I'm back from a plant that moulds clear polycarbonate trays. They need an enclosed automatic ultrasonic welding cell to fix a round cap, 78 mm across, into the floor of each tray. Other moulders want the same, so reckon on 30 cells a year.

The tray measures 370 x 310 x 50 mm on a 330 x 280 mm base; with its variants, allow 2 kg. The weld needs 15 kHz, 6000 W and 2.5 kN on the cap. They want 450 trays an hour over two shifts. One person lays trays down at the front, by eye to about 12 mm, and another takes them off at the rear. Both work at 1000 mm above the floor, like the benches alongside.

The bay is 2.6 m across, 3 m from front to rear and 2.8 m high. The goods lift takes 650 kg, and the cell is rolled from there to its place. The hall has single-phase 220 V fused at 40 A, and air at 6 bar. It runs from 10 to 40 °C.

Later they want to try fixtures up to 300 mm taller, loaded by hand. The change must need no tools.

Nobody may be able to reach moving parts while it runs, but they want to see the weld from outside. The stop button and door interlocks must work on two channels. Their own fitters will look after it, so anything that wears in the drives and air gear should come from a catalogue.

They will pay about €60,000, so our works cost has to stay under €38,000. We build special machines in small batches: there is no money for moulds or dies, and two fitters do all the assembly.

## Design

450 trays an hour is 8.0 s each. Over two shifts that is about 450 x 16 x 250 = 1.8 million welds a year, so as little of the weld force as possible should pass through what rolls or slides under the tray. The other hard demands are 2.5 kN on the cap, a 370 mm wide part that has to get under a tool and out again, and 650 kg in the lift.

**Getting the tray under the horn and away again**

Welding on the belt itself would be simplest, but a belt on sheet metal is no anvil. A turntable with two nests needs a circle of at least 750 mm for nests of 384 x 324 mm, and still needs something to load it. I choose one straight belt, a vacuum gripper on two level axes, and a nest that shuttles 300 mm between the gripper and the horn. The gripper then never has to go under the press.

One belt does both jobs. It advances 725 mm a cycle: a new tray goes from the front to the pick-up place, and the welded one from inside the guard to a stop behind it. With some room beyond a tray at each end, the belt unit comes to 2624 mm. The tray may lie 12 mm off, so two flared acetal guides catch 16.5 mm a side and leave 1.5 mm. The nest's chamfer takes 3 mm.

The belt runs over a low right-hand cabinet, 400 mm deep, that holds the generator. At 1190 mm long it reaches past the belt, and carries a stop button to the right of it. That one is out of arm's reach from both ends of the belt, so each end has its own, in a box on the left rail.

**A press that is open on three sides**

A four-post press would stand in the way of the shuttle and the gripper. I use a single column with the horn 305 mm in front of its axis, which leaves 47 mm between the nest and the pedestal.

A 63 mm cylinder gives 0.6 x π x 63²/4 = 1.87 kN at 6 bar, which is too little. An 80 mm one gives 3.02 kN. At full force the column sees 3016 N x 305 mm = 920 N·m. A chromed tube 100 mm across with an 8 mm wall has a section modulus of 49,000 mm³, so it carries 19 MPa. Its keyway lies on the neutral axis of that bending. Stiffness is what counts: with the head fully raised, 378 mm of column stands free, and its bending alone lifts the horn by about 0.2 mm.

The pedestal is a grey-iron sand casting with 6 mm walls and 1.5° of draft. Thirty a year pay for a wooden pattern, and a welded box would need the same machining.

For taller fixtures the whole head rises 360 mm on a jack with a self-locking Tr20 x 4 screw. Its 42 kg need about 412 x 4/(2π x 0.3) = 0.9 N·m, or 16 N at the handwheel's rim, before friction on the column. Two slit clamps with hand levers then lock it. At a friction of 0.15, each jaw has to press with 3016/(2 x 2 x 0.15) = 5.0 kN. The lever pulls further out than the column, so that takes at most about 12 N·m on an M12 thread, or 90 N at the handle.

Below the nest, the shuttle plate passes 0.05 mm above a steel anvil. Under load it settles on the anvil, which relieves the guides. A peelable shim sets that gap. The anvil stands on the deck between two cross tubes, and the pedestal is bolted through the deck to the same tubes. A 200 mm wide strip of deck sags there by about 3016 x 200³/(48 x 70,000 x 56,250) = 0.13 mm, and somewhat more because its pads stand 60 mm to one side, so the guides keep part of the load.

The horn is a half wave: 5100 m/s / (2 x 15,000 Hz) = 170 mm in 7075 aluminium. Titanium would wear better, but the price rules it out. The steel booster steps from 48 to 34 mm, so its gain is (48/34)² = 2. Its flange lies between O-rings, and a ball zone in a cone lets four screws level the horn.

**Seven seconds of handling**

The gripper works at three places along Y: 300, 600 and 690 mm. An air cylinder with two ends can't do that, so Y gets a servo and a ball screw. X needs only two places, but it takes the same motor, screw size, motor plate and nut housing. That cuts the number of different pieces and spares.

X moves about 25 kg through 400 mm in 0.5 s, which asks for 10 m/s² and 250 N. A 1.27 N·m motor on a 20 mm lead gives 2π x 1.27 x 0.9/0.020 = 359 N continuously and three times that at peak, enough to turn the screw and rotor as well. Y moves 8 kg and needs about 80 N. A 10 mm lead would halve the top speed of 1000 mm/s and eat most of the 0.9 s in hand.

The Y bed is a milled channel on edge. With 8 kg hung 415 mm out it bends by about 0.01 mm; twist and guide play add to that.

Lift, shuttle and press stay on air, which costs less than three more servos. The lift's 25 mm cylinder pulls up with 227 N against some 36 N of weight. Four 30 mm cups hold 141 N at half an atmosphere, and a 2 kg tray lifted at 10 m/s² needs 40 N. Carried sideways at that rate, with a friction of 0.5, it needs 2 x (9.8 + 10/0.5) = 60 N. The shuttle moves about 12 kg at 6 m/s², so it needs 72 N of its 188 N. The belt motor's 5.9 N·m at a radius of 47 mm pulls 126 N; a few kilograms sliding on the bed need about 22 N.

**Frames, deck and guard within 650 kg**

The cabinets are 60 x 50 mm steel tube, sawn and welded, with laser-cut skins. Welding pulls them out of true, so 15 mm pads on top are faced to 12 mm in one plane afterwards. The deck on them is 15 mm aluminium plate and weighs about 50 kg. In steel it would weigh 96 kg more and put the cell over the lift's limit.

The guard is 45 mm slotted profile, sawn and joined by screws into its cores, with 5 mm blue polycarbonate panes. Two fitters can build and square it without welding. Acrylic is cheap, clear and cuts cleanly by laser, but a hard blow can crack it. Panes and guard doors are therefore polycarbonate, which is tougher but dearer, and is milled to shape. Where long rows of screws hold it, the holes leave play for its expansion.

Brackets and carriages are milled from 6061, rollers and shafts turned, and covers cut and folded. None of it needs a mould or die.

**Leads, air and order of work**

The cell draws 7200 W, or 33 A at 220 V. The three stop buttons and both door switches act through a two-channel relay. It dumps the air at once. A single valve could stick, so a doubled, monitored one has one half on each channel. Check valves then hold the lift and the press up. Without power the gripper would coast, so the relay drops the two contactors only 0.3 s later. By then the PLC has braked it: from 1000 mm/s at 10 m/s² that takes 0.1 s. The belt and the generator hang on the same contactors, so the PLC has to switch both off at once. Should it fail, the gripper can run on by 300 mm and the belt by 76 mm before the power goes. Leads to the moving axes run in rolling loops, one of them in a conduit.

The frames are welded, faced and coated first. Anvil, rail bars and gantry posts are screwed to the deck from below at the bench, before it is laid on. Press, conveyor and handler follow, and the guard frame is lowered over all. A rear door reaches the handwheel and the air filter. Two jack bolts tension the belt from outside.

**Check against the brief**

- Rate: the plan is 7.1 s, or 507 an hour, with 0.6 s for weld and hold. The lift runs its full 150 mm in 0.3 s, which is its 500 mm/s limit and leaves nothing for starting, stopping or building vacuum. If each of its eight strokes takes 0.1 s longer, 456 an hour remain. The press too needs 0.49 of its 0.5 s a stroke, at 200 mm/s; 0.1 s more on both leaves 444, too few. The shuttle must then start while the horn still rises, as that ends 54 mm above the tray. To be tested.
- Weld: the cylinder's 3.0 kN is enough, but it passes through an O-ring, at 16 N per mm of its length and with 0.8 mm between the booster's flange and metal. That joint and the share that the shuttle's guides carry are to be tested. 15 kHz and 6000 W are the bought generator's and converter's rating; horn and booster lengths must be tuned on an analyser. To be tested.
- Tray size and 2 kg: met, with 373 mm between the guides, a nest pocket of 331 x 281 mm, and 141 N at the cups against 60 N. Loading to 12 mm: met, with 16.5 mm.
- Belt at 1000 mm: met.
- Room: 2300 of 2600 mm across the feet, 2654 of 3000 mm deep with the belt's take-up right out, and 2488 of 2800 mm high with the head raised. Met.
- Mass: I budgeted 500 kg, but the pieces add up to about 569 kg. That is under 650 kg, to be confirmed on the scales with the added guards. The buyer must still give the lift's inside size: whole, the cell is 2300 x 2624 x 2400 mm. Rolling: met, on casters for 1100 kg. The cabinets have casters, and so has the conveyor's stand, as its plain feet can't roll; they are screwed out for the way.
- Supply: 33 A of 40 A, and 5.0 of 6 bar for 2.5 kN, met.
- 10 to 40 °C: from 20 to 40 °C a pane outgrows its frame by 1086 x 0.000042 x 20 = 0.9 mm between screws, and their holes leave 1.5 mm, met; cabinet cooling is to be tested.
- Taller fixtures: the head rises 360 mm without tools, met, though 300 mm takes 75 turns and puts the upper lever 2.03 m above the floor, so a firm step has to come with the cell. Changing the nest itself: missed, as its four M10 screws need a key. Hand clamps must replace them; their grip on the tallest fixture has to be worked out. Loading by hand: not shown. The front door's opening ends short of the horn's axis, 600 mm inside, so the reach has to be tried.
- View of the weld: met from a step to either side; straight from the front, the door post hides the horn. Two channels: met for stop buttons, door switches, relay, contactors and dump valve.
- No reach to moving parts: missed. The belt's openings are open, with 72 mm above the belt and no floor under it, and a hand can get to the gripper. The belt's ends also run outside the guard. The cell must get a short tunnel at each opening, with a light curtain that passes trays but not hands, a cover from below, and guards where the belt meets its rollers. The tunnels' length has to be worked out from the gripper's stopping time, both with the PLC's braking and without it. So has the reach through the roof's opening round the head, and through the guard doors, which have no locks.
- Noise: 15 kHz is audible, so the level at both workplaces has to be measured.
- Catalogue spares: met for drives, guides, cylinders and valves.
- Cost: not costed. The shared axes, air drives, aluminium horn and a belt stopped by a sensor without an encoder all serve it; polycarbonate and the added safety gear don't. A priced parts list, with the fitters' hours added, has to show whether €38,000 holds.

The model below still lacks the step, the nest's hand clamps and the belt's tunnels, light curtains, bottom cover and roller guards, and each of them holds up its release.

design.py (build123d, millimetres) builds the pieces and their assembly, and ends with product, the parts list, where each made piece names the folder of its shop programs. Its other words: bodies: what moves as one, the first standing still; joins: how the copies of a body hold; joints: a tree, each at 0 in the pose drawn; couples: gears, screws, belts and cables; cables: drawn only; order: each copy with the way it comes from, and how far; show: about six seconds of the product at work; carries: the load of its use; yearly: how many are made in a year; spec: the ratings, loads, sizes and flows of such a product; drives: what moves each axis; tools: tool points with their payload; unit: two parts of one bought reducer or screw. Part 1 of 6:

FILE: design.py
"""Enclosed automatic ultrasonic welding cell, 15 kHz and 6000 W: cabinets, guard, press, shuttle, XY handler and conveyor."""

import math
from contextlib import contextmanager
from functools import cache

from build123d import *


UP, DOWN, LEFT, RIGHT, FRONT, BACK = (0, 0, 1), (0, 0, -1), (-1, 0, 0), (1, 0, 0), (0, -1, 0), (0, 1, 0)
CUT = Mode.SUBTRACT


def grid(a, b):
    """The four corners of an a x b rectangle about the origin."""
    return [(i * a / 2, j * b / 2) for i in (-1, 1) for j in (-1, 1)]


def ring(diameter, count, first=0):
    """Points at even steps on a bolt circle."""
    turns = [math.radians(first + 360 * k / count) for k in range(count)]
    return [(diameter / 2 * math.cos(t), diameter / 2 * math.sin(t)) for t in turns]


# Metric threads: pitch, clearance hole, counterbore, cap head, button and hexagon heads with their heights, key
PITCH = {3: 0.5, 4: 0.7, 5: 0.8, 6: 1, 8: 1.25, 10: 1.5, 12: 1.75, 16: 2}
CLEAR = {3: 3.4, 4: 4.5, 5: 5.5, 6: 6.6, 8: 9, 10: 11, 12: 13.5}
SINK = {4: 7.8, 5: 9.5, 6: 11, 8: 14, 10: 17.5}
CAP_HEAD = {3: 5.5, 4: 7, 5: 8.5, 6: 10, 8: 13, 10: 16, 12: 18}
BUTTON_HEAD = {3: (5.7, 1.65), 4: (7.6, 2.2), 5: (9.5, 2.75), 6: (10.5, 3.3)}
HEXAGON_HEAD = {6: (10, 4), 8: (13, 5.3), 10: (16, 6.4)}
KEY = {3: 2.5, 4: 3, 5: 4, 6: 5, 8: 6, 10: 8, 12: 10}
LEAD_IN = 0.5

# Cabinets: welded frames of 60 x 50 tube
BASE_L, BASE_D = 1060, 1200
TUBE_W, TUBE_H, TUBE_WALL, TUBE_R = 50, 60, 2, 3
FRAME_LOW, FRAME_TOP = 125, 778
OPENING_H = FRAME_TOP - FRAME_LOW - 2 * TUBE_H
OPENING_Z = (FRAME_LOW + FRAME_TOP) / 2
FLOOR_Z = FRAME_LOW + TUBE_H
ANNEX_X, ANNEX_Y, ANNEX_L, ANNEX_D = BASE_L, 900, 1190, 400  # the right cabinet
ANNEX_WALL = 1.5
ANNEX_TOP_T = 1.5
TIE_YS, TIE_SLEEVE_D = (1000, 1100), 18  # M10 bolts between the two frames, through welded sleeves
SHEET_T, SKIN_T, FLOOR_INSET = 1.5, 1, 35
PAD_STOCK, PAD_T, DECK_T = 15, 12, 15  # the pads are faced in one plane after welding
DECK_Z = FRAME_TOP + PAD_T + DECK_T
CROSS_YS = (500, 700)  # cross tubes under the press
CASTER_PLATE, CASTER_TAIL_W = (100, 340, 10), 56
CASTER_Z = FRAME_LOW - CASTER_PLATE[2]
CASTER_AT, CASTER_BOLTS, CASTER_TRAIL, WHEEL_D = (50, 50), grid(60, 60), 22, 75
FOOT_AT, FOOT_D = (25, 225), 100
ANNEX_PLATE_W, ANNEX_CASTERS, ANNEX_FOOT = 130, [(-20, -150), (-20, 150)], (40, 0)  # the foot stands clear of both casters' swing
PANEL_GAP, PANEL_LIP, TAB_T, TAB_INSET = 2, 15, 5, 25
DOOR_GAP, DOOR_DEEP = 2.5, 22
DOOR_W, DOOR_H = (BASE_L - 2 * TUBE_W - 3 * DOOR_GAP) / 2, OPENING_H - 2 * DOOR_GAP
DOOR_PIVOT = (14, 10)  # from the hinge edge and the face
GRILLE_AT, GRILLE_SIZE, GRILLE_SCREWS = (116, 184), (148, 92), grid(138, 82)
LOCK_AT, LOCK_SIZE, LOCK_SPINDLE_Z = (-410, -2), (26, 96), -22
TONGUE_SIZE, MULLION_W, MULLION_T, MULLION_Y = (40, 400), 70, 5, 24  # the right door traps the left one's tongue, and locks behind the mullion
LOCK_GRIP, CAM_T = MULLION_Y + MULLION_T + 0.8, 5
VENT_SIZE, VENT_HOLE, VENT_AT = (176, 168), (150, 146), [(-320, 86), (320, 86)]
HMI_SIZE, HMI_HOLE, HMI_AT = (300, 150), (276, 126), (0, 110)
LOUVRE, LOUVRE_PITCH, LOUVRE_FIRST = (105, 20, 7), 32, -172
SIDE_LOUVRES = [(x, LOUVRE_FIRST + k * LOUVRE_PITCH) for x, count in ((-355, 5), (-110, 6), (110, 6), (355, 5)) for k in range(count)]
REAR_LOUVRES = [(x, LOUVRE_FIRST + k * LOUVRE_PITCH) for x in (-330, -110, 110, 330) for k in range(6)]
NICHE_SIZE, NICHE_AT, NICHE_DEEP, STOP_AT = (300, 420), (377, 13), 110, (102, 174)
BACKPLATE_SIZE, BACKPLATE_T, BACKPLATE_Y, BACKPLATE_Z = (950, 400), 4, 400, 470  # within an arm's reach of the doors
BACKPLATE_SCREWS = grid(BASE_L - 2 * TUBE_W - 2 * TAB_INSET, 350)
DIN_L, DIN_AT, DIN_SCREWS = 540, [(-150, 110), (-150, -100)], (-250, 0, 250)
DIN_SIZES = {"Main breaker": (36, 85, 76, 2), "Branch breaker": (36, 85, 76, 2), "Contactor": (45, 85, 92, 3), "Power supply": (63, 125, 120, 4), "PLC": (175, 90, 88, 20), "Safety relay": (22.5, 100, 120, 3),
             "Analogue module": (35, 90, 88, 5), "Load cell amplifier": (22.5, 100, 110, 3), "Belt controller": (45, 90, 100, 4), "Terminal strip": (200, 56, 56, 20)}  # width, height, depth, poles
DRIVE_AT, DRIVE_SCREWS = [(190, 90), (270, 90)], (-80, 80)
FILTER_AT, FILTER_SCREWS = (370, 90), (-80, 80)
BOARD_AT, BOARD_SIZE, BOARD_SCREWS, BOARD_LIFT = (260, -120), (130, 60), grid(120, 50) + [(0, 8)], 10
SENSOR_PLUGS, POWER_PLUG, PLC_PLUG = [(13 * k - 45.5, 19) for k in range(8)], (-42, -19), (15, -19)
GENERATOR_AT, GENERATOR_SIZE, GENERATOR_SCREWS = (-140, 0), (480, 260, 240), grid(510, 200)
PASSAGE_Y, PASSAGE_Z, PASSAGE_D = 1050, 330, 60  # cable way between the cabinets
MOTOR_LEAD_AT = (1655, 1230)  # way through the right cabinet's top
INLET_AT, AIR_INLET_AT = (-370, -190), (430, -190)  # glands for the mains cord and the air tube in the rear skin
MAIN_SWITCH_AT, MAIN_SWITCH_BODY = (155, 672), (50, 60, 58)  # x and z in the rear skin
EARTH_AT, FLOOR_EARTH, ANNEX_EARTH, DECK_EARTH = (-420, -150), (130, 130), (1170, 1190), (200, 930)  # earth studs
LIP_EARTH = (70, 9.5)  # a door's or panel's earth stud on its lower lip, from its end and from its face

# Slotted profile, 45 mm grid, slot 8
P = 45
SLOT_LIP, STRIP_W, CORE_D = 3.5, 14, 6.8
SLOT_HALF = [(7.1, 22.5), (7.1, 21.5), (4.1, 21.5), (4.1, 19), (11, 19), (11, 13), (5.6, 7.6)]
WEB_HALF = [(20.7, 9.5), (11, 9.5), (5.6, 14.9)]
CORNER_VOID, CORNER_VOID_AT = 7.7, 16.85
ACCESS_D, ACCESS_LEAVES, CORE_THREAD, CONNECTOR = 13.5, 12, 22, (25, 20, 3)  # a steel connector lies in the slot under each joint's screw

# Guard
GUARD_L, GUARD_TOP = 1560, 2090
Z_SILL, Z_MID, Z_ROOF, Z_BAY_LOW, Z_BAY_HIGH = DECK_Z + P / 2, 1437.5, GUARD_TOP - P / 2, 1094.5, 1572.5
X_LEFT, X_DOOR, X_BAY, X_END = P / 2, 563.5, BASE_L - P / 2, GUARD_L - P / 2
Y_FRONT, Y_MID, Y_REAR = P / 2, BASE_D / 2, BASE_D - P / 2
HOLD_XS, HOLD_YS, GUARD_FOOT_Y = (150, 910), (140, 1060), ANNEX_Y + TUBE_W / 2  # screws that hold the guard down
ROOF_OPENING = 380  # for the raised head with its leads
PANE_T, PANE_SET_BACK, PANE_GAP, PANE_SCREW_INSET = 5, 3, 2, 12
HINGE_ZS, HINGE_H, HINGE_AXIS, HINGE_SCREWS, HINGE_LEAF_X = (1075, 1810), 75, (46, -6), (-26, 26), 68
GUARD_DOOR = (X_DOOR - X_LEFT - P - 2 * PANE_GAP, Z_ROOF - Z_SILL - P - 2 * PANE_GAP)
DOOR_Z, DOOR_EDGE = (Z_SILL + Z_ROOF) / 2, X_DOOR - P / 2 - PANE_GAP
STILE, STILE_WALL, STILE_INSET, STILE_SCREW_ZS, PULL_T = (20, P - PANE_T), 2, 12, range(-550, 551, 220), 6  # a box section behind the pull stiffens the door's free edge
DOOR_STOP_T, DOOR_STOP_LAP, DOOR_STOP_SCREW_ZS, BUFFER_ZS = 3, 20, range(-540, 541, 360), (-550, 0, 550)  # what the door shuts against
SWITCH_X, SWITCH_SIZE, SWITCH_SCREWS, ACTUATOR_Y, ACTUATOR_SCREWS = 506, (18, 24, 88), (-34, 34), 13, (-15, 15)  # door switch
REAR_HINGE_ZS = [2 * DOOR_Z - z for z in HINGE_ZS[::-1]]  # a second, like door at the rear reaches the handwheel and the filter
JUNCTION_X, JUNCTION_SIZE, JUNCTION_DROP, JUNCTION_SCREWS = 406, (128, 48, 50), 47.5, (-30, 30)
BEACON_X, TOWER_AT, TOWER_TOP = 418, (1315, 700), 2400
LAMP_LEAD = 60  # from a stack light to the hole for its lead

# Press
PRESS_X, PRESS_Y, THROAT = 265, 600, 305
HORN_X = PRESS_X + THROAT
PEDESTAL_X, PEDESTAL_W, PEDESTAL_H, PEDESTAL_WALL = (-158, 66), 140, 515, 6
PEDESTAL_FOOT_X, PEDESTAL_FOOT_W, PEDESTAL_FOOT_T = (-190, 100), 250, 22
PEDESTAL_BOLTS = [(x, y - PRESS_Y) for x in (-160, 70) for y in CROSS_YS]
CAST_DRAFT = 1.5
COLUMN_D, COLUMN_PLAY, COLUMN_WALL, COLUMN_L, COLUMN_SOCKET = 100, 0.06, 8, 888, 90
SOCKET_D = COLUMN_D - COLUMN_PLAY - 0.07  # the column is shrunk into its socket
COLUMN_KEY, KEYWAY_W, KEYWAY_FLOOR, KEYWAY_L = (10, 24), 10.03, 45, 510  # one key pin in the pedestal and one in the lower clamp keep the horn over the nest
PEDESTAL_DOWELS, DOWEL_SET = [(-45, -100), (-45, 100)], 12
HEAD_Z, HEAD_H, HEAD_W, HEAD_TRAVEL = 1326, 798, 160, 360  # its lid stands just above the roof, over the column and the jack screw
HEAD_INNER = HEAD_W - 2 * SHEET_T
HEAD_REAR, HEAD_SEAM, HEAD_SKIRT, HEAD_NOSE, HEAD_FRONT, HOOD_Z = -185, 175, 221, 395, 430, 196
CLAMP_ZS, CLAMP_T, LEVER_X, LEVER_ANGLES = (32, 403), 40, 90, (-80, 40)
CLAMP_SCREW_YS, SLIT_W, SLIT_X = (-62, -18, 18, 62), 14, 113
SLIDE_X, SLIDE_T = 185, 20
HOUSING_SCREWS = [(SLIDE_X + SLIDE_T / 2, 16), (160, CLAMP_ZS[1])]
HOOD_SCREWS = [(x, z) for x in (SLIDE_X + SLIDE_T / 2, 385) for z in (225, 582)]
LID_SCREW_YS = (-50, 50)
HEAD_ENTRY, CONVERTER_LEAD = (300, 400), (44, 24)  # tubes and leads enter on the far side
FASCIA_CONTROLS = {"gauge": [(0, 170)], "speed": [(-35, 250), (35, 250)]}
JACK_X, JACK_SCREWS, JACK_SHAFT_Z, JACK_LEAD, JACK_NUT_SCREWS = -115, grid(56, 90), 38, 4, ring(44, 4, 45)
WELD_RAIL_Y, WELD_RAIL_Z, WELD_RAIL_L = 40, 4, 340
WELD_TOUCH, WELD_DOWN, WELD_UP = 3, 6, 94  # the stop stands 3 beyond where the horn meets the cap, and 4 above the empty nest
SHELF_Z, SHELF_T, SHELF_SCREW_YS, CYLINDER_SCREWS, CYLINDER_STROKE = 459, 40, (-40, 0, 40), grid(72, 72), 125  # ISO 15552, bore 80
STOP_W, STOP_T, STOP_BLOCK_H, LUG_H, STOP_SCREW_L = 42, 24, 74, 50, 120  # the depth stop; its head and lock nut stand below the housing
CARRIAGE_Z, CARRIAGE_H, CARRIAGE_W, CARRIAGE_BACK, CARRIAGE_FRONT, CARRIAGE_SKIRT = 1252, 323, 120, -72, 70, 16
CARRIAGE_T, END_BLOCK_T, END_SCREW_YS, WELD_BLOCK_ZS, LUG_Z = 20, 30, (-40, 40), (118, 260), 178
CHEEK_T, CHEEK_SCREW_XS = 12, (-36, 45)  # two cheeks carry the weld force straight from the thrust block to the stack seat
CARRIAGE_COVER_SCREWS = [(-62, 6), (62, 6), (62, CARRIAGE_H - END_BLOCK_T / 2)]
RING_D, RING_T, RING_BORE, RING_SEATS = 116, 10, 54, [(71, 2), (68, 3.8), (65, 6.2)]  # seats that squeeze a 65 x 3 and a 57 x 4 O-ring by 17 and 20 %
SEAT_BORE, SEAT_CONE, ROCKER_R, ROCKER_H = 72, 3, 53, 5.5  # the levelling joint: a ball zone in a cone
LEVEL_SCREWS, RING_SCREWS = ring(88, 4), ring(94, 4, 45)
HORN_Z, HORN_D, HORN_L, HORN_TIP_D, HORN_TIP_L = 988, 82, 170, 78, 40  # a half wave at 15 kHz in 7075
BOOSTER_L, BOOSTER_IN_D, BOOSTER_OUT_D, NODE_D, NODE_T, NODE_AT = 177, 48, 34, 66, 6, 82  # a half wave in steel, gain 2, with its flange on the node
NODE_Z = HORN_Z + HORN_L + NODE_AT
STUD_D, STUD_PITCH, STUD_L, STUD_SOCKET, CONVERTER_L = 16, 1.5, 40, 23, 170  # M16 x 1.5 stack studs
SERVICE_AT, SERVICE_L, VALVE_BOX_Z, VALVE_BOX_SIZE, FILTER_BOWL_Z = (212.5, 1060), 1150, 1805, (70, 220, 210), 1620
REGULATOR_Z, REGULATOR_SIZE, REGULATOR_SCREWS = 1750, (50, 90, 53), (-58, 58)  # the touch panel sets the weld pressure through it

# Size 15 linear guides and the two servo axes, in an axis's own frame: x along it from the motor, z away from the bed's back
RAIL_W, RAIL_PITCH, RAIL_END, GUIDE_H, BLOCK_L, BLOCK_SCREWS = 15, 60, 20, 28, 61.4, grid(26, 26)
BED_W, BED_H, BED_FLOOR, RAIL_Y, RAIL_START, RAIL_SHOULDER = 120, 34, 12, 48, 50, 2  # each rail lies against a shoulder
SUPPORT_W, CHANNEL_W = 60, 60.04  # the channel centres the screw's supports
SCREW_Z, SCREW_LEAD, FIXED_END_X, SUPPORT_SCREW_YS = 37, 20, 70.5, (-23, 23)  # BK12 and BF12 units
NUT_START, BLOCK_XS, NUT_SCREWS, HOUSING_TOP_SCREWS = 160, (-35, 35), ring(38, 4, 45), grid(24, 40)  # SFS1620 nut
COUPLING_X, COUPLING_SCREWS = 4, [(11.5, 4.5, z) for z in (6.5, 29.5)]
MOTOR_PLATE_T, MOTOR_PLATE_SCREWS, SERVO_SCREWS = 12, [(y, z) for y in (-46, 46) for z in (9, 25)], ring(70, 4, 45)  # 60 mm servo flange
MOTOR_PLATE_DOWELS = [(-37, 17), (37, 17)]
TABLE_Z, TABLE_T, TABLE_HALF = BED_H + GUIDE_H, 15, 68
SENSOR_Z, SENSOR_GAP, NUT_HOUSING_W, SENSOR_SIDE = 23, 1, 52, {"x": -1, "y": 1}
LIMIT_BEYOND, OVERRUN, BUMPER_L, BUMPER_PAD = 8, 25, 22, 10  # an axis stops from full speed in 15, between its limit switch and its bumper
X_TRAVEL, X_POSE, X_RAIL_L, X_BED_L, X_BED_SCREWS = 600, 183, 820, 870, (30, 390, 700)
Y_TRAVEL, Y_POSE, Y_RAIL_L, Y_BED_L, Y_BED_SCREWS = 430, 210, 640, 700, (30, 135)
BEAM_Y, BEAM_Z, BEAM_X, GANTRY_POST_XS, X_ORIGIN, Y_ORIGIN, Y_ARM_Z = 920, 1270, (475, 1510), (520, 925), 640, 870, 1505
UPRIGHT_X, UPRIGHT_T, UPRIGHT_SCREW_YS = 80, 20, (-40, 0, 40)
TROUGH_X, TROUGH_W, TROUGH_SCREW_XS = (780, 1110), 100, (830, 1030)
CONDUIT_D, CONDUIT_Y, CLIP_RISE, TROUGH_CLIP_X, SHELF_CLIP_X = 34, BEAM_Y + 117, 25, 1077, -123  # the X loop opens to the left, so that it stays inside the guard
CABLE_SHELF_T, CABLE_SHELF_Z, CABLE_SHELF_SCREWS = 5, 1595, [(y, -47) for y in (-80, -20)]
LIFT_STROKE, LIFT_BODY, LIFT_LOW, LIFT_SCREWS = 150, (42, 93, 187.5), -260, [(y, z) for y in (-17, 17) for z in (25, 145)]
LIFT_PLATE_SCREWS, CUP_PLATE_T, CUPS, CUP_DROP = grid(18, 76), 8, grid(170, 190), 95
EJECTOR_Y, EJECTOR_SCREWS = 95, (-25, 25)

# Shuttle
SHUTTLE_TRAVEL, SHUTTLE_RAIL_Y, SHUTTLE_RAIL_L, SHUTTLE_BLOCK_XS = 300, 145, 460, (-45, 45)
BAR_T, BAR_H, BAR_SCREW_XS, BAR_DOWEL_XS = 20, 105, (-180, 0, 180), (-130, 130)
SHUTTLE_MID = HORN_X + SHUTTLE_TRAVEL / 2
SHUTTLE_Z, SHUTTLE_T = DECK_Z + BAR_H + GUIDE_H, 15
RODLESS_Y, RODLESS_L, RODLESS_H, RODLESS_SCREWS, DRIVE_BLOCK_SCREWS = -70, 500, 46, grid(484, 25), (-7, 7)
SLIDER_SCREWS, FLOAT_H, FLOAT_LUG = grid(50, 25), 26, 26  # MY1B20 slider, and its floating bracket
SHOCK_Z, SHOCK_X, SHOCK_SCREW_ZS = 80, 200, (-10, 10)
ANVIL_D, ANVIL_GAP, ANVIL_SHIM = 50, 0.05, 1  # the gap is set by peeling the shim, which comes twice as thick
NEST_SIZE, NEST_T, NEST_SEAT, NEST_SCREWS, NEST_DOWELS = (384, 324), 30, 25, grid(100, 160), [(0, -100), (0, 100)]
TRAY_SIZE, TRAY_BODY, TRAY_BASE, TRAY_H, TRAY_Y, TRAY_PLAY = (370, 310), (356, 296), (330, 280), 50, -425, 1.5

# Conveyor
BELT_X, BELT_Z, BELT_W, BELT_T, BETWEEN_RAILS = 1270, 1000, 280, 2, 300
ROLLER_D, ROLLER_WALL, ROLLER_L, HUB_L = 90, 4, 284, 25
BEARING_SEAT, BEARING_FLOAT = 42.02, 0.2  # H7 for the standing outer ring of a 6004 bearing
AXLE_Z = BELT_Z - BELT_T - ROLLER_D / 2
CONVEYOR_Y = (-660, 1600)
NOSE_AXLE, NOSE_SCREWS, GEARBOX_SCREWS = 115, [(y, z) for y in (28, 79) for z in (-P / 2, P / 2)], grid(46, 46)
JOINER_T, JOINER_SLOT_SCREWS, NOSE_SINK = 6, [(-25, P / 2), (-65, -P / 2)], 11
TAKE_UP_GAP, TAKE_UP_IN, TAKE_UP_OUT, TAKE_UP_SINK = 20, 5, 30, 26  # the drum's blocks slide on their slots, set from outside the belt
TAKE_UP, TAKE_UP_AXLE, TAKE_UP_THREAD = TAKE_UP_IN + TAKE_UP_OUT, 135, 54
TAKE_UP_SCREWS = [(y, z) for y in (62, 113) for z in (-P / 2, P / 2)]
TAKE_UP_SLOTS = [(y - TAKE_UP_GAP - TAKE_UP_OUT + TAKE_UP / 2, z) for y, z in TAKE_UP_SCREWS]
IDLER_Y, DRUM_Y = CONVEYOR_Y[0] - NOSE_AXLE, CONVEYOR_Y[1] + TAKE_UP_GAP + TAKE_UP_AXLE
SPACER_YS, SPACER_D = (-520, 100, 550, 1000, 1450), 25
BELT_BED_L, BELT_BED_SCREWS = 1030, (-400, 400)  # two sheets end to end carry the belt
STAND_Y, STAND_LOW, STAND_RAIL_ZS, STAND_COVER_ZS = (257.5, 857.5), 75, (125.5, 828.5), (175, 501)
STAND_CASTER_YS, STAND_CASTER_H = (400, 715), 100  # under the lower side rails, 3 clear of the floor while the feet carry the stand
TIE_REACH, TIE_HEIGHT, TIE_T = 50, 45, 4  # brackets from the deck to the conveyor's stand
PICK_Y, PLACE_Y = 300, 690  # where parts leave the belt and return to it
FEED = PICK_Y - TRAY_Y
PART_STOP_YS = [y + TRAY_SIZE[1] / 2 + 10 for y in (PICK_Y, PLACE_Y + FEED)]  # the second holds the welded part outside the guard until it is taken
TRAY_GUIDE_L, TRAY_GUIDE_H, TRAY_GUIDE_FLARE, TRAY_GUIDE_LIP, TRAY_GUIDE_SCREWS = 385, 24, (15, 145), (12, 35), (90, 210, 330)  # inside the guard
STOP_BOX_SIZE, STOP_BOX_LUGS, STOP_BOX_ROOM = (64, 68, 54), (96, 30, 4), 105  # a stop button at each end of the belt, on the left rail
STOP_BOX_YS = (CONVEYOR_Y[0] + 55, CONVEYOR_Y[1] - 55)
STOP_BOX_SCREWS = tuple(y + s for y in STOP_BOX_YS for s in (-40, 40))

# Deck: pads under it, and slots for cables
DECK_PADS = [(x, y) for x in (TUBE_W / 2, BASE_L - TUBE_W / 2) for y in (TUBE_H / 2, BASE_D / 2, BASE_D - TUBE_H / 2)]
DECK_LONG_PADS = [(BASE_L / 2, y) for y in (TUBE_W / 2, BASE_D - TUBE_W / 2)] + [(HORN_X + 60, y) for y in CROSS_YS]
CABLE_SLOTS, CABLE_SLOT = [(340, 1060), (720, 1060), (420, 420)], (120, 50)


def rail_holes(length):
    """Where a guide rail's screws stand, from its end."""
    return range(RAIL_END, length, RAIL_PITCH)


def bed_sensors(travel):
    """Near limit, home and far limit; the edge of the nut housing trips them."""
    return (NUT_START - 20 - LIMIT_BEYOND, NUT_START + 40, NUT_START + travel + 20 + LIMIT_BEYOND)


def bed_bumpers(travel):
    """Their middles. The near one meets the nut housing, the far one the nut's flange."""
    reach = OVERRUN + BUMPER_PAD + BUMPER_L / 2
    return (NUT_START - 20 - reach, NUT_START + travel + 30 + reach)


def stop_screws(height):
    """The four M6 screws of the stop block or the stop lug."""
    return [(y, height / 2 + z) for y, z in grid(26, height - 24)]


def free_end(travel):
    """The middle of the floating screw support."""
    return bed_bumpers(travel)[1] + BUMPER_L / 2 + 10


def panel_screws(width):
    """The corner screws of a cabinet panel in an opening of that width."""
    return grid(width - 2 * TAB_INSET, OPENING_H - 2 * TAB_INSET)


# Guard panes: the opening's width and height, and where the screws stand along its top and bottom and along its sides
SIDE_SPAN, BAY_SPAN, MAIN_SPAN = BASE_D - 2 * P, X_END - X_BAY - P, X_BAY - X_LEFT - P
LOW_H, HIGH_H, FULL_H = Z_MID - Z_SILL - P, Z_ROOF - Z_MID - P, Z_ROOF - Z_SILL - P
PANES = {
    "Left low pane": (SIDE_SPAN, LOW_H, (0,), (-203, 0, 203)),
    "Left high pane": (SIDE_SPAN, HIGH_H, (0,), (-203, 0, 203)),
    "Front low pane": (X_BAY - X_DOOR - P, LOW_H, (0,), (-142, 142)),
    "Front high pane": (X_BAY - X_DOOR - P, HIGH_H, (0,), (-146, 146)),
    "Bay low pane": (BAY_SPAN, Z_BAY_HIGH - Z_BAY_LOW - P, (-110, 110), (0,)),
    "Bay high pane": (BAY_SPAN, Z_ROOF - Z_BAY_HIGH - P, (-110, 110), (0,)),
    "Rear low pane": (X_BAY - X_DOOR - P, LOW_H, (0,), (-210, 0, 210)),
    "Rear high pane": (X_BAY - X_DOOR - P, HIGH_H, (0,), (-210, 0, 210)),
    "End pane": (Y_MID - Y_FRONT - P, FULL_H, (), (-400, 0, 400)),
    "Main roof pane": (MAIN_SPAN, SIDE_SPAN, (-250, 250), (-300, 300)),
    "Front roof pane": (BAY_SPAN, TOWER_AT[1] - Y_FRONT - P, (), (-200, 200)),
    "Rear roof pane": (BAY_SPAN, Y_REAR - TOWER_AT[1] - P, (), (-130, 130)),
}


def pane_screws(name):
    """Each screw of a pane, with the way from the frame into the opening."""
    width, height, xs, ys = PANES[name]
    x_edge, y_edge = width / 2 - PANE_SCREW_INSET, height / 2 - PANE_SCREW_INSET
    return [((x, s * y_edge), (0, -s, 0)) for x in xs for s in (-1, 1)] + [((s * x_edge, y), (-s, 0, 0)) for y in ys for s in (-1, 1)]


# Features that the pieces share. "way" is the direction in which a hole opens, or in which a boss stands out.


def at(point, way=UP, across=None):
    """A place whose z axis points along way, and whose x axis points across."""
    return Plane(point, x_dir=across or (BACK if way[0] else RIGHT), z_dir=way).location


def level(points, z):
    return [(x, y, z) for x, y in points]


def block(xs, ys, zs, mode=Mode.ADD):
    with Locations((min(xs), min(ys), min(zs))):
        Box(*(abs(b - a) for a, b in (xs, ys, zs)), align=Align.MIN, mode=mode)


def both(size):
    return (-size / 2, size / 2)


def boss(points, way, d, length, mode=Mode.ADD):
    with Locations(*[at(p, way) for p in points]):
        Cylinder(d / 2, length, align=(Align.CENTER, Align.CENTER, Align.MIN), mode=mode)


def drilled(points, way, d, depth):
    with Locations(*[at(p, way) for p in points]):
        Cylinder(d / 2, depth, align=(Align.CENTER, Align.CENTER, Align.MAX), mode=CUT)


def tapped(points, way, m, depth, pitch=None):
    """A blind thread, with the tap drill three pitches deeper."""
    pitch = pitch or PITCH[m]
    drilled(points, way, m, depth)
    drilled(points, way, round(m - pitch + 0.001, 1), depth + 3 * pitch)


def counterbored(points, way, m, length, sink):
    drilled(points, way, CLEAR[m], length)
    drilled(points, way, SINK[m], sink)


def eased(points, way, d, size=LEAD_IN):
    """The lead-in at the mouth of a bore."""
    with Locations(*[at(p, way) for p in points]):
        Cone(d / 2, d / 2 + size, size, align=(Align.CENTER, Align.CENTER, Align.MAX), mode=CUT)


def prism(plane, corners, depth, radius=0, mode=Mode.ADD):
    """A polygon on a plane, its corners rounded, drawn out along the plane's normal."""
    with BuildSketch(plane) as outline:
        Polygon(*corners, align=None)
        if radius:
            fillet(outline.vertices(), radius)
    extrude(outline.sketch, depth, dir=plane.z_dir, mode=mode)


def slab(size, radius, zs, centres=((0, 0),), mode=Mode.ADD):
    """Rectangles with round corners, between two heights."""
    with BuildSketch(Plane.XY.offset(zs[0])) as outline:
        with Locations(*centres):
            RectangleRounded(*size, radius)
    extrude(outline.sketch, zs[1] - zs[0], mode=mode)


def turned(outline, mode=Mode.ADD):
    """Revolves a list of (radius, z) about z."""
    with BuildSketch(Plane.XZ) as half:
        Polygon(*outline, align=None)
    revolve(half.sketch, Axis.Z, mode=mode)


def stepped(steps, bore=0, start=0, edge=LEAD_IN):
    """The outline of a round piece from (diameter, length) steps, with every outer corner chamfered."""
    outline, z = [(bore / 2, start)], start
    for k, (d, length) in enumerate(steps):
        r, rises, falls = d / 2, k == 0 or steps[k - 1][0] < d, k == len(steps) - 1 or steps[k + 1][0] < d
        outline += [(r - edge, z), (r, z + edge)] if rises else [(r, z)]
        z += length
        outline += [(r, z - edge), (r - edge, z)] if falls else [(r, z)]
    return outline + [(bore / 2, z)]


def hexagon(zs, across_flats, mode=Mode.ADD):
    with BuildSketch(Plane.XY.offset(zs[0])) as outline:
        RegularPolygon(across_flats / 2, 6, major_radius=False)
    extrude(outline.sketch, zs[1] - zs[0], mode=mode)


def flange(start, end, out, up, height, t):
    """A square bend, inner radius t, on a sheet's edge from start to end on its outer face: it goes on along out, and turns toward up to that height."""
    plane = Plane(start, x_dir=out, z_dir=Vector(out).cross(Vector(up)))
    with BuildSketch(plane) as section:
        with Locations((0, 2 * t)):
            Circle(2 * t)
            Circle(t, mode=CUT)
        Rectangle(2 * t, 2 * t, align=Align.MIN, mode=Mode.INTERSECT)
        with Locations((t, 2 * t)):
            Rectangle(t, height - 2 * t, align=Align.MIN)
    edge = Vector(end) - Vector(start)
    extrude(section.sketch, edge.length, dir=edge.normalized())


def pan(width, height, t, sides=0, ends=0):
    """A sheet with its face on z = 0, and flanges toward -z: "sides" deep at its left and right, "ends" deep at its top and bottom."""
    x, y = width / 2 - 2 * t * bool(sides), height / 2 - 2 * t * bool(ends)
    block((-x, x), (-y, y), (-t, 0))
    for s in (-1, 1):
        if sides:
            flange((s * x, -y, 0), (s * x, y, 0), (s, 0, 0), DOWN, sides, t)
        if ends:
            flange((-x, s * y, 0), (x, s * y, 0), (0, s, 0), DOWN, ends, t)


def louvres(points, t):
    """Punched hoods on the face z = 0, open downward."""
    length, width, height = LOUVRE
    for drop, mode in ((0, Mode.ADD), (t, CUT)):
        base = [Vector(x, y, -drop) for x, y in ((-length / 2, -width / 2), (length / 2, -width / 2), (length / 2, width / 2), (-length / 2, width / 2))]
        ridge = [Vector(s * (length / 2 - height), -width / 2, height - drop) for s in (-1, 1)]
        sides = [base, [base[0], base[1], ridge[1], ridge[0]], [base[3], base[2], ridge[1], ridge[0]], [base[0], base[3], ridge[0]], [base[1], base[2], ridge[1]]]
        with Locations(*points):
            add(Solid(Shell([Face(Wire.make_polygon(side)) for side in sides])).fix(), mode=mode)


def tube(length, holes=(), wall=TUBE_WALL):
    """A frame tube along z; holes are (points, way, diameter, depth)."""
    with BuildPart() as part:
        with BuildSketch():
            RectangleRounded(TUBE_W, TUBE_H, TUBE_R)
            RectangleRounded(TUBE_W - 2 * wall, TUBE_H - 2 * wall, TUBE_R - wall, mode=CUT)
        extrude(amount=length)
        for hole in holes:
            drilled(*hole)
    return part.part


def cores(nx, ny):
    return [((i - (nx - 1) / 2) * P, (j - (ny - 1) / 2) * P) for i in range(nx) for j in range(ny)]


@cache
def profile_section(nx=1, ny=1):
    """Slotted aluminium profile of nx by ny cells."""
    slot = [(-x, y) for x, y in SLOT_HALF] + SLOT_HALF[::-1]
    web = WEB_HALF + [(-x, y) for x, y in WEB_HALF[::-1]]
    cells = cores(nx, ny)
    with BuildSketch() as section:
        RectangleRounded(nx * P, ny * P, 2)
        for x, y in cells:
            for turn, (i, j) in zip((0, 90, 180, 270), ((0, 1), (-1, 0), (0, -1), (1, 0))):
                if (x + i * P, y + j * P) not in cells:
                    with Locations(Location((x, y, 0), turn)):
                        Polygon(*slot, align=None, mode=CUT)
                elif turn in (0, 90):
                    with Locations(Location((x + i * P / 2, y + j * P / 2, 0), turn)):
                        Polygon(*web, *[(-u, -v) for u, v in web], align=None, mode=CUT)
        with Locations(*grid((nx - 1) * P + 2 * CORNER_VOID_AT, (ny - 1) * P + 2 * CORNER_VOID_AT)):
            Rectangle(CORNER_VOID, CORNER_VOID, mode=CUT)
        if nx == ny == 2:
            Rectangle(P - 16, P - 16, mode=CUT)
        with Locations(*cells):
            Circle(CORE_D / 2, mode=CUT)
    return section.sketch


def profile(length, threads="", access=(), nx=1, ny=1, depth=CORE_THREAD):
    """A length of profile along z. threads: "start", "end" or "both" are tapped M8. access: (z, way, offset) of holes through which a screw goes in to bear in the far slot."""
    section = profile_section(nx, ny)
    with BuildPart() as part:
        extrude(section, length, dir=UP)
        if threads in ("start", "both"):
            drilled(level(cores(nx, ny), 0), DOWN, 8, depth)
        if threads in ("end", "both"):
            drilled(level(cores(nx, ny), length), UP, 8, depth)
        for z, way, *offset in access:
            size, side = (nx if way[0] else ny) * P, sum(offset)
            drilled([(way[0] * size / 2 or side, way[1] * size / 2 or side, z)], way, ACCESS_D, size - ACCESS_LEAVES)
    return part.part


def plate(size, t, holes=(), radius=2):
    """A flat piece on z = 0; holes are (points, diameter)."""
    with BuildPart() as part:
        slab(size, radius, (0, t))
        for points, d in holes:
            drilled(level(points, t), UP, d, t)
    return part.part


# Cabinets. A lying tube's y axis points up; its x axis points rearward in long tubes, and to the left in side tubes.

LONG_SPAN, END_SPAN = BASE_L - 2 * TUBE_W, BASE_D - 2 * TUBE_H
ANNEX_SPAN, ANNEX_END_SPAN = ANNEX_L - 2 * TUBE_W, ANNEX_D - 2 * TUBE_H
FOOT_HOLES = ([(0, -TUBE_H / 2, y - TUBE_H) for y in (FOOT_AT[1], BASE_D - FOOT_AT[1])], FRONT, 18, TUBE_WALL)


def tie_holes(start):
    return ([(TUBE_W / 2, 0, y - start) for y in TIE_YS], RIGHT, TIE_SLEEVE_D, TUBE_W)


def pivot_holes(side):
    places = (DOOR_GAP + DOOR_PIVOT[0], LONG_SPAN - DOOR_GAP - DOOR_PIVOT[0])
    return ([(DOOR_PIVOT[1] - TUBE_W / 2, side * TUBE_H / 2, z) for z in places], (0, side, 0), 6.3, TUBE_WALL)


def make_frame_post():
    return tube(FRAME_TOP - FRAME_LOW)


def make_long_tube():
    return tube(LONG_SPAN)


def make_cross_tube():
    """The pedestal's bolts go in through its lower wall, and bear under its upper wall."""
    places = [PRESS_X + x - TUBE_W for x in sorted({x for x, _ in PEDESTAL_BOLTS})]
    return tube(LONG_SPAN, [([(0, s * TUBE_H / 2, z) for z in places], (0, s, 0), d, TUBE_WALL) for s, d in ((1, CLEAR[12]), (-1, 20))])


def make_door_sill_tube():
    return tube(LONG_SPAN, [pivot_holes(1)])


def make_door_head_tube():
    return tube(LONG_SPAN, [pivot_holes(-1)])


def make_left_top_tube():
    return tube(END_SPAN)


def make_left_foot_tube():
    return tube(END_SPAN, [FOOT_HOLES])


def make_right_top_tube():
    return tube(END_SPAN, [tie_holes(TUBE_H)])


def make_right_foot_tube():
    return tube(END_SPAN, [FOOT_HOLES, tie_holes(TUBE_H)])


def make_annex_long_tube():
    return tube(ANNEX_SPAN, wall=ANNEX_WALL)


def make_annex_end_tube():
    return tube(ANNEX_END_SPAN)


def make_annex_foot_tube():
    return tube(ANNEX_END_SPAN, [([(0, -TUBE_H / 2, ANNEX_END_SPAN / 2)], *FOOT_HOLES[1:])])


def make_annex_tie_tube():
    return tube(ANNEX_END_SPAN, [tie_holes(ANNEX_Y + TUBE_H)])


def make_door_mullion():
    return plate((MULLION_W, OPENING_H), MULLION_T, radius=1)


def make_tie_sleeve():
    """It keeps a tie bolt from crushing its tube."""
    with BuildPart() as part:
        boss([(0, 0, 0)], UP, TIE_SLEEVE_D, TUBE_W)
        drilled([(0, 0, TUBE_W)], UP, CLEAR[10], TUBE_W)
    return part.part


def make_deck_pad():
    return plate((TUBE_W, TUBE_H), PAD_T, [([(0, 0)], 8)], TUBE_R)


def make_press_pad():
    return plate((TUBE_W, TUBE_H), PAD_T, [([(0, 0)], CLEAR[12])], TUBE_R)


def make_panel_tab():
    with BuildPart() as part:
        block((-TAB_INSET, 15), both(34), (-TAB_T, 0))
        drilled([(0, 0, 0)], UP, 5, TAB_T)
    return part.part


def make_backplate_bar():
    """It stands on the floor sheet, under a top tube. Its origin is midway between its two screws, and x points inward."""
    with BuildPart() as part:
        block((FLOOR_INSET - TUBE_W - TAB_INSET, 15), (FLOOR_Z + SKIN_T - BACKPLATE_Z, FLOOR_Z + OPENING_H - BACKPLATE_Z), both(TAB_T))
        drilled([(0, y, TAB_T / 2) for _, y in BACKPLATE_SCREWS[:2]], UP, 5, TAB_T)
    return part.part


def make_caster_plate():
    with BuildPart() as part:
        width, length, t = CASTER_PLATE
        prism(Plane.XY.offset(-t / 2), [(0, 0), (width, 0), (width, width), (CASTER_TAIL_W, width + 30), (CASTER_TAIL_W, length), (0, length)], t, TUBE_R)
        drilled([(CASTER_AT[0] + x, CASTER_AT[1] + y, CASTER_PLATE[2] / 2) for x, y in CASTER_BOLTS], UP, 8, CASTER_PLATE[2])
        drilled([(*FOOT_AT, CASTER_PLATE[2] / 2)], UP, 16, CASTER_PLATE[2])
    return part.part


def make_annex_caster_plate():
    return plate((ANNEX_PLATE_W, ANNEX_D), CASTER_PLATE[2], [([(a + x, b + y) for a, b in ANNEX_CASTERS for x, y in CASTER_BOLTS], 8), ([ANNEX_FOOT], 16)], TUBE_R)


def floor_sheet(length, depth, earth, holes=()):
    with BuildPart() as part:
        with BuildSketch():
            Rectangle(length - 2 * FLOOR_INSET, depth - 2 * FLOOR_INSET)
            with Locations(*grid(length, depth)):
                Rectangle(2 * TUBE_W + 16, 2 * TUBE_H + 16, mode=CUT)
        extrude(amount=SKIN_T)
        drilled([(earth[0] - length / 2, earth[1] - depth / 2, SKIN_T)], UP, 5, SKIN_T)  # M5 clinch stud
        if holes:
            drilled(level(holes, SKIN_T), UP, CLEAR[6], SKIN_T)
    return part.part


def make_main_floor():
    return floor_sheet(BASE_L, BASE_D, FLOOR_EARTH)


def make_annex_floor():
    return floor_sheet(ANNEX_L, ANNEX_D, (ANNEX_EARTH[0] - ANNEX_X, ANNEX_EARTH[1] - ANNEX_Y), [(GENERATOR_AT[0] + x, GENERATOR_AT[1] + y) for x, y in GENERATOR_SCREWS])


def make_rear_skin():
    return plate((LONG_SPAN, OPENING_H), SKIN_T, [([INLET_AT], 25.5), ([AIR_INLET_AT], 20.5), ([(BASE_L / 2 - MAIN_SWITCH_AT[0], MAIN_SWITCH_AT[1] - OPENING_Z)], 22.3)], 1)


def make_right_skin():
    return plate((END_SPAN, OPENING_H), SKIN_T, [([(PASSAGE_Y - BASE_D / 2, PASSAGE_Z - OPENING_Z)], PASSAGE_D)], 1)


def make_annex_end_skin():
    return plate((ANNEX_END_SPAN, OPENING_H), SKIN_T, radius=1)


def make_annex_inner_skin():
    return plate((ANNEX_END_SPAN, OPENING_H), SKIN_T, [([(ANNEX_Y + ANNEX_D / 2 - PASSAGE_Y, PASSAGE_Z - OPENING_Z)], PASSAGE_D)], 1)


def make_annex_top():
    centre = (ANNEX_X + ANNEX_L / 2, ANNEX_Y + ANNEX_D / 2)
    return plate((ANNEX_L, ANNEX_D), ANNEX_TOP_T, [([(MOTOR_LEAD_AT[0] - centre[0], MOTOR_LEAD_AT[1] - centre[1])], 20.5)], TUBE_R)


def make_guard_spacer():
    with BuildPart() as part:
        turned(stepped([(40, DECK_T - ANNEX_TOP_T)], bore=CLEAR[8]))
    return part.part


DECK_DOWELS = [(SHUTTLE_MID + x, PRESS_Y + s * SHUTTLE_RAIL_Y) for x in BAR_DOWEL_XS for s in (-1, 1)] + [(PRESS_X + x, PRESS_Y + y) for x, y in PEDESTAL_DOWELS]


def make_deck():
    """Its top is z = 0, and its origin the front left corner."""
    with BuildPart() as part:
        slab((BASE_L, BASE_D), TUBE_R, (-DECK_T, 0), [(BASE_L / 2, BASE_D / 2)])
        slab(CABLE_SLOT, 20, (-DECK_T, 0), CABLE_SLOTS, CUT)
        counterbored(level(DECK_PADS + DECK_LONG_PADS, 0), UP, 8, DECK_T, 8.5)
        drilled([(PRESS_X + x, PRESS_Y + y, 0) for x, y in PEDESTAL_BOLTS], UP, CLEAR[12], DECK_T)
        drilled([(HORN_X, PRESS_Y, 0)], UP, CLEAR[10], DECK_T)
        drilled([(SHUTTLE_MID + x, PRESS_Y + s * SHUTTLE_RAIL_Y, 0) for x in BAR_SCREW_XS for s in (-1, 1)], UP, CLEAR[8], DECK_T)
        drilled([(post + x, BEAM_Y + y, 0) for post in GANTRY_POST_XS for x, y in cores(2, 2)], UP, CLEAR[8], DECK_T)
        drilled([(SERVICE_AT[0] + x, SERVICE_AT[1] + y, 0) for x, y in cores(1, 2)], UP, CLEAR[8], DECK_T)
        drilled([(SHUTTLE_MID + x, PRESS_Y + RODLESS_Y + y, 0) for x, y in RODLESS_SCREWS], UP, 4, DECK_T)
        drilled([(x, y, 0) for x in HOLD_XS for y in (Y_FRONT, Y_REAR)] + [(X_LEFT, y, 0) for y in HOLD_YS], UP, 8, DECK_T)
        drilled([(*DECK_EARTH, 0)], UP, 6, DECK_T)
        drilled(level(DECK_DOWELS, 0), UP, 7.98, DECK_T)  # ISO 2338 dowels, pressed
        drilled([(BELT_X - BETWEEN_RAILS / 2 - P - TIE_REACH, y, 0) for y in STAND_Y], UP, 8, DECK_T)
    return part.part


def lip_stud(width, height, side):
    """Where the earth stud stands under the lower lip of a door or panel."""
    return (side * (width / 2 - LIP_EARTH[0]), -height / 2, -LIP_EARTH[1])


def panel_stud(span):
    return lip_stud(span - 2 * PANEL_GAP, OPENING_H - 2 * PANEL_GAP, 1)


def cabinet_panel(span):
    """Flush in its opening, stiffened by a lip at top and bottom, with a screw in each corner."""
    pan(span - 2 * PANEL_GAP, OPENING_H - 2 * PANEL_GAP, SHEET_T, ends=PANEL_LIP)
    drilled(level(panel_screws(span), 0), UP, CLEAR[5], SHEET_T)
    drilled([panel_stud(span)], FRONT, 5, SHEET_T)  # M5 clinch stud


def window(centre, size):
    block([centre[0] + v for v in both(size[0])], [centre[1] + v for v in both(size[1])], (-SHEET_T, 0), CUT)


def make_left_panel():
    with BuildPart() as part:
        cabinet_panel(END_SPAN)
        for centre in VENT_AT:
            window(centre, VENT_HOLE)
        window(HMI_AT, HMI_HOLE)
        louvres(SIDE_LOUVRES, SHEET_T)
    return part.part


def make_annex_rear_panel():
    with BuildPart() as part:
        cabinet_panel(ANNEX_SPAN)
        louvres(REAR_LOUVRES, SHEET_T)
    return part.part


def make_annex_front_panel():
    with BuildPart() as part:
        cabinet_panel(ANNEX_SPAN)
        window(NICHE_AT, [v - 2 * SHEET_T for v in NICHE_SIZE])
    return part.part


def make_niche():
    with BuildPart() as part:
        pan(*NICHE_SIZE, SHEET_T, sides=NICHE_DEEP, ends=NICHE_DEEP)
        drilled([(-STOP_AT[0], STOP_AT[1], 0)], UP, 22.3, SHEET_T)  # 22 mm control device
    return part.part


def cabinet_door(hinge_side):
    pan(DOOR_W, DOOR_H, SHEET_T, sides=DOOR_DEEP, ends=DOOR_DEEP)
    for s in (-1, 1):
        drilled([(hinge_side * (DOOR_W / 2 - DOOR_PIVOT[0]), s * DOOR_H / 2, -DOOR_PIVOT[1])], (0, s, 0), 8.7, SHEET_T)  # M6 clinch nut
    drilled([lip_stud(DOOR_W, DOOR_H, hinge_side)], FRONT, 5, SHEET_T)  # M5 clinch stud


def make_door_tongue():
    return plate(TONGUE_SIZE, SHEET_T)


def make_left_door():
    centre = (GRILLE_AT[0] - DOOR_W / 2, GRILLE_AT[1])
    with BuildPart() as part:
        cabinet_door(-1)
        window(centre, [v - 24 for v in GRILLE_SIZE])
        drilled([(centre[0] + x, centre[1] + y, 0) for x, y in GRILLE_SCREWS], UP, 2.2, SHEET_T)
    return part.part


def make_right_door():
    with BuildPart() as part:
        cabinet_door(1)
        window((LOCK_AT[0] + DOOR_W / 2, LOCK_AT[1]), [v - 4 for v in LOCK_SIZE])
    return part.part


def make_lock_cam():
    with BuildPart() as part:
        slab((70, 24), 8, (0, CAM_T), [(-21, 0)])
        block(both(8.2), both(8.2), (0, CAM_T), CUT)  # the lock's 8 mm square
    return part.part


def make_backplate():
    small = [(BOARD_AT[0] + x, BOARD_AT[1] + y) for x, y in BOARD_SCREWS]
    large = [(x + s, y) for x, y in DIN_AT for s in DIN_SCREWS] + [(x, y + s) for x, y in DRIVE_AT for s in DRIVE_SCREWS] + [(FILTER_AT[0], FILTER_AT[1] + s) for s in FILTER_SCREWS]
    with BuildPart() as part:
        slab(BACKPLATE_SIZE, 5, (0, BACKPLATE_T))
        for points, d in ((BACKPLATE_SCREWS + [EARTH_AT], CLEAR[5]), (small, 3), (large, 4)):
            drilled(level(points, BACKPLATE_T), UP, d, BACKPLATE_T)
    return part.part


def make_sensor_board():
    return plate(BOARD_SIZE, 1.6, [(BOARD_SCREWS, 3.2)])


# Guard. A lying profile's y axis points up; its x axis points rearward in rails along X, and to the left in rails along Y.


def make_front_corner_post():
    return profile(GUARD_TOP - DECK_Z, access=[(z - DECK_Z, LEFT) for z in (Z_SILL, Z_ROOF)] + [(z - DECK_Z, FRONT) for z in (Z_SILL, Z_MID, Z_ROOF)])


def make_rear_corner_post():
    return profile(GUARD_TOP - DECK_Z, access=[(z - DECK_Z, LEFT) for z in (Z_SILL, Z_ROOF)] + [(z - DECK_Z, BACK) for z in (Z_SILL, Z_MID, Z_ROOF)])


def make_bay_post():
    return profile(FULL_H + P, "end", [(z - DECK_Z, RIGHT) for z in (Z_SILL, Z_MID)] + [(z - DECK_Z, LEFT) for z in (Z_BAY_LOW, Z_BAY_HIGH)])


def make_end_post():
    return profile(FULL_H, "both", [(z - DECK_Z - P, RIGHT) for z in (Z_BAY_LOW, Z_BAY_HIGH)])


def make_door_post():
    return profile(FULL_H, "both", [(Z_MID - DECK_Z - P, LEFT)])


def make_side_post():
    return profile(FULL_H, "both")


def make_front_top_rail():
    return profile(GUARD_L - P, "start", [(x - P, BACK) for x in (X_DOOR, X_BAY, X_END)] + [(x - P, LEFT) for x in (X_BAY, X_END)])


def make_rear_top_rail():
    return profile(GUARD_L - P, "start", [(x - P, BACK) for x in (X_DOOR, X_BAY, X_END)] + [(x - P, RIGHT) for x in (X_BAY, X_END)])


def make_bottom_rail():
    return profile(MAIN_SPAN, "both", [(x - P, BACK) for x in HOLD_XS] + [(X_DOOR - P, FRONT)])


def make_front_mid_rail():
    return profile(X_BAY - X_DOOR - P, "both")


def make_bay_rail():
    return profile(BAY_SPAN, "both")


def make_left_rail():
    return profile(SIDE_SPAN, "both")


def make_left_bottom_rail():
    return profile(SIDE_SPAN, "both", [(y - P, BACK) for y in HOLD_YS])


def make_roof_rail():
    return profile(SIDE_SPAN, "both", [(TOWER_AT[1] - P, RIGHT)])


def make_end_top_rail():
    return profile(SIDE_SPAN, "both", [(TOWER_AT[1] - P, LEFT), (Y_MID - P, BACK)])


def make_end_sill_rail():
    return profile(BASE_D, access=[(y, FRONT) for y in (Y_FRONT, Y_MID, Y_REAR)] + [(GUARD_FOOT_Y, BACK)])

def make_pane(name):
    """A blue pane of the guard; the head of the press rises through the main roof pane."""
    width, height = PANES[name][:2]
    with BuildPart() as part:
        slab((width - 2 * PANE_GAP, height - 2 * PANE_GAP), 2, (0, PANE_T))
        drilled(level([p for p, _ in pane_screws(name)], PANE_T), UP, 6.5, PANE_T)
        if name == "Main roof pane":
            slab((2 * (PRESS_X + HEAD_FRONT + 40), ROOF_OPENING), 25, (0, PANE_T), [(-(X_LEFT + X_BAY) / 2, 0)], CUT)
            drilled([(BEACON_X - (X_LEFT + X_BAY) / 2, LAMP_LEAD + Y_FRONT - Y_MID, PANE_T)], UP, 9, PANE_T)
        if name == "Rear roof pane":
            drilled([(TOWER_AT[0] - (X_BAY + X_END) / 2, LAMP_LEAD - (Y_REAR - TOWER_AT[1]) / 2, PANE_T)], UP, 9, PANE_T)
    return part.part


def make_guard_door():
    x = HINGE_LEAF_X - P - PANE_GAP - GUARD_DOOR[0] / 2
    return plate(GUARD_DOOR, PANE_T, [([(x, z + s - DOOR_Z) for z in HINGE_ZS for s in HINGE_SCREWS], CLEAR[5]), ([(GUARD_DOOR[0] / 2 - STILE_INSET, z) for z in STILE_SCREW_ZS], 5.5)])


def make_door_pull():
    """Screws from inside the stile draw it against the pane."""
    with BuildPart() as part:
        prism(Plane.XY.offset(-GUARD_DOOR[1] / 2), [(0, 0), (-25, 0), (-25, -PULL_T), (-2, -PULL_T), (-2, -PULL_T - 8), (0, -PULL_T - 8)], GUARD_DOOR[1])
        drilled([(-STILE_INSET, 0, z) for z in STILE_SCREW_ZS], BACK, 4, PULL_T)
    return part.part


def make_door_stile():
    """Each screw goes in through one wall, and bears on the other."""
    width, depth = STILE
    with BuildPart() as part:
        with BuildSketch():
            RectangleRounded(width, depth, STILE_WALL + 0.5)
            RectangleRounded(width - 2 * STILE_WALL, depth - 2 * STILE_WALL, 0.5, mode=CUT)
        extrude(amount=GUARD_DOOR[1] / 2, both=True)
        for s, d in ((-1, CLEAR[4]), (1, 8.5)):
            drilled([(0, s * depth / 2, z) for z in STILE_SCREW_ZS], (0, s, 0), d, STILE_WALL)
            drilled([(s * width / 2, ACTUATOR_Y - PANE_T - depth / 2, z) for z in ACTUATOR_SCREWS], (s, 0, 0), d, STILE_WALL)
    return part.part


def make_door_stop():
    """It lies on the back of the door post and laps the stile from top to bottom; its tab carries the switch."""
    lap, tab, half = -P / 2 - DOOR_STOP_LAP, SWITCH_X - X_DOOR - 12, GUARD_DOOR[1] / 2
    side = [(20, half), (lap, half), (lap, SWITCH_SIZE[2] / 2 + 30), (tab, SWITCH_SIZE[2] / 2)]
    with BuildPart() as part:
        prism(Plane.XY, side + [(x, -y) for x, y in side[::-1]], DOOR_STOP_T, 3)
        drilled([(0, y, DOOR_STOP_T) for y in DOOR_STOP_SCREW_ZS] + [(SWITCH_X - X_DOOR, y, DOOR_STOP_T) for y in SWITCH_SCREWS], UP, CLEAR[5], DOOR_STOP_T)
    return part.part


# Press. The pedestal's origin is the column's axis on the deck; the head's pieces stand about the column or the stack.


def draft_over(length):
    return length * math.tan(math.radians(CAST_DRAFT))


def drafted(xs, half_width, zs, ends=(0, 0), radius=8):
    """A box that leans in from the parting plane y = 0: its sides do, and those of its ends that are marked."""
    lean = draft_over(half_width)
    low, high = zs[0] + lean * ends[0], zs[1] - lean * ends[1]
    corners = [(xs[0], 0), (xs[0] + lean, -half_width), (xs[1] - lean, -half_width), (xs[1], 0), (xs[1] - lean, half_width), (xs[0] + lean, half_width)]
    with BuildPart(mode=Mode.PRIVATE) as part:
        with BuildSketch(Plane.XY.offset(zs[0])) as outline:
            Polygon(*corners, align=None)
            fillet([v for v in outline.vertices() if abs(v.Y) > 1], radius)
        extrude(outline.sketch, zs[1] - zs[0], dir=UP)
        if any(ends):
            prism(Plane.YZ.offset(xs[0]), [(0, zs[0]), (half_width, low), (half_width, high), (0, zs[1]), (-half_width, high), (-half_width, low)], xs[1] - xs[0], mode=Mode.INTERSECT)
    return part.part


def pedestal_outside(stock=0):
    """The casting's outer body; the machining stock under the foot and on the top has draft."""
    foot = drafted(PEDESTAL_FOOT_X, PEDESTAL_FOOT_W / 2, (-stock, PEDESTAL_FOOT_T), (stock > 0, 1), 15)
    body = drafted(PEDESTAL_X, PEDESTAL_W / 2, (0, PEDESTAL_H + stock), (0, stock > 0))
    with BuildPart() as part:
        add([foot, body])
        root = [e for e in part.edges() if PEDESTAL_FOOT_T - 3 < e.center().Z < PEDESTAL_FOOT_T + 1 and abs(e.center().Y) < PEDESTAL_W / 2 + 1 and PEDESTAL_X[0] - 1 < e.center().X < PEDESTAL_X[1] + 1]
        fillet(root, 5)
    return part.part


def round_roof(room):
    """Fillets the edges of a cored room's roof, one side of the parting at a time."""
    with BuildPart(mode=Mode.PRIVATE) as part:
        add(room)
        split(bisect_by=Plane.XZ)
        top = part.part.bounding_box().max.Z
        fillet([e for e in part.edges() if e.bounding_box().min.Z > top - 3 and abs(e.center().Y) > 1], 4)
        mirror(about=Plane.XZ)
    return part.part


def pedestal_hollow(stock=0, prints=0):
    """What the core leaves: the shaft of the pedestal, a pocket under the jack, and the column's socket."""
    inner = (PEDESTAL_X[0] + PEDESTAL_WALL, PEDESTAL_X[1] - PEDESTAL_WALL)
    seat = PEDESTAL_H - COLUMN_SOCKET
    shaft = drafted(inner, PEDESTAL_W / 2 - PEDESTAL_WALL, (-prints, seat - 15), (prints > 0, 1))
    pocket = drafted((inner[0], -COLUMN_D / 2 - 14), PEDESTAL_W / 2 - PEDESTAL_WALL, (seat - 30, PEDESTAL_H - 20), (0, 1))
    rooms = [round_roof(shaft), round_roof(pocket)]
    with BuildPart() as part:
        add(rooms)
        boss([(0, 0, seat - 30)], UP, COLUMN_D - 2 * COLUMN_WALL, 30 + stock)
        boss([(0, 0, seat + stock)], UP, SOCKET_D - 2 * stock, COLUMN_SOCKET + prints)
        if stock:
            fillet(part.edges().filter_by(GeomType.CIRCLE).filter_by_position(Axis.Z, seat + stock - 0.1, seat + stock + 0.1).sort_by(SortBy.RADIUS)[-1], 3)
    return part.part


def make_press_pedestal():
    outside, hollow = pedestal_outside(), pedestal_hollow()
    with BuildPart() as part:
        add(outside)
        add(hollow, mode=CUT)
        eased([(0, 0, PEDESTAL_H)], UP, SOCKET_D, 1)
        drilled(level(PEDESTAL_BOLTS, PEDESTAL_FOOT_T), UP, 12, PEDESTAL_FOOT_T)
        tapped([(JACK_X + x, y, PEDESTAL_H) for x, y in JACK_SCREWS], UP, 6, 12)
        drilled(level(PEDESTAL_DOWELS, PEDESTAL_FOOT_T), UP, 8.03, PEDESTAL_FOOT_T)
        drilled([(0, PEDESTAL_W / 2, PEDESTAL_H - COLUMN_SOCKET / 2)], BACK, COLUMN_KEY[0] - 0.02, 25)
    return part.part
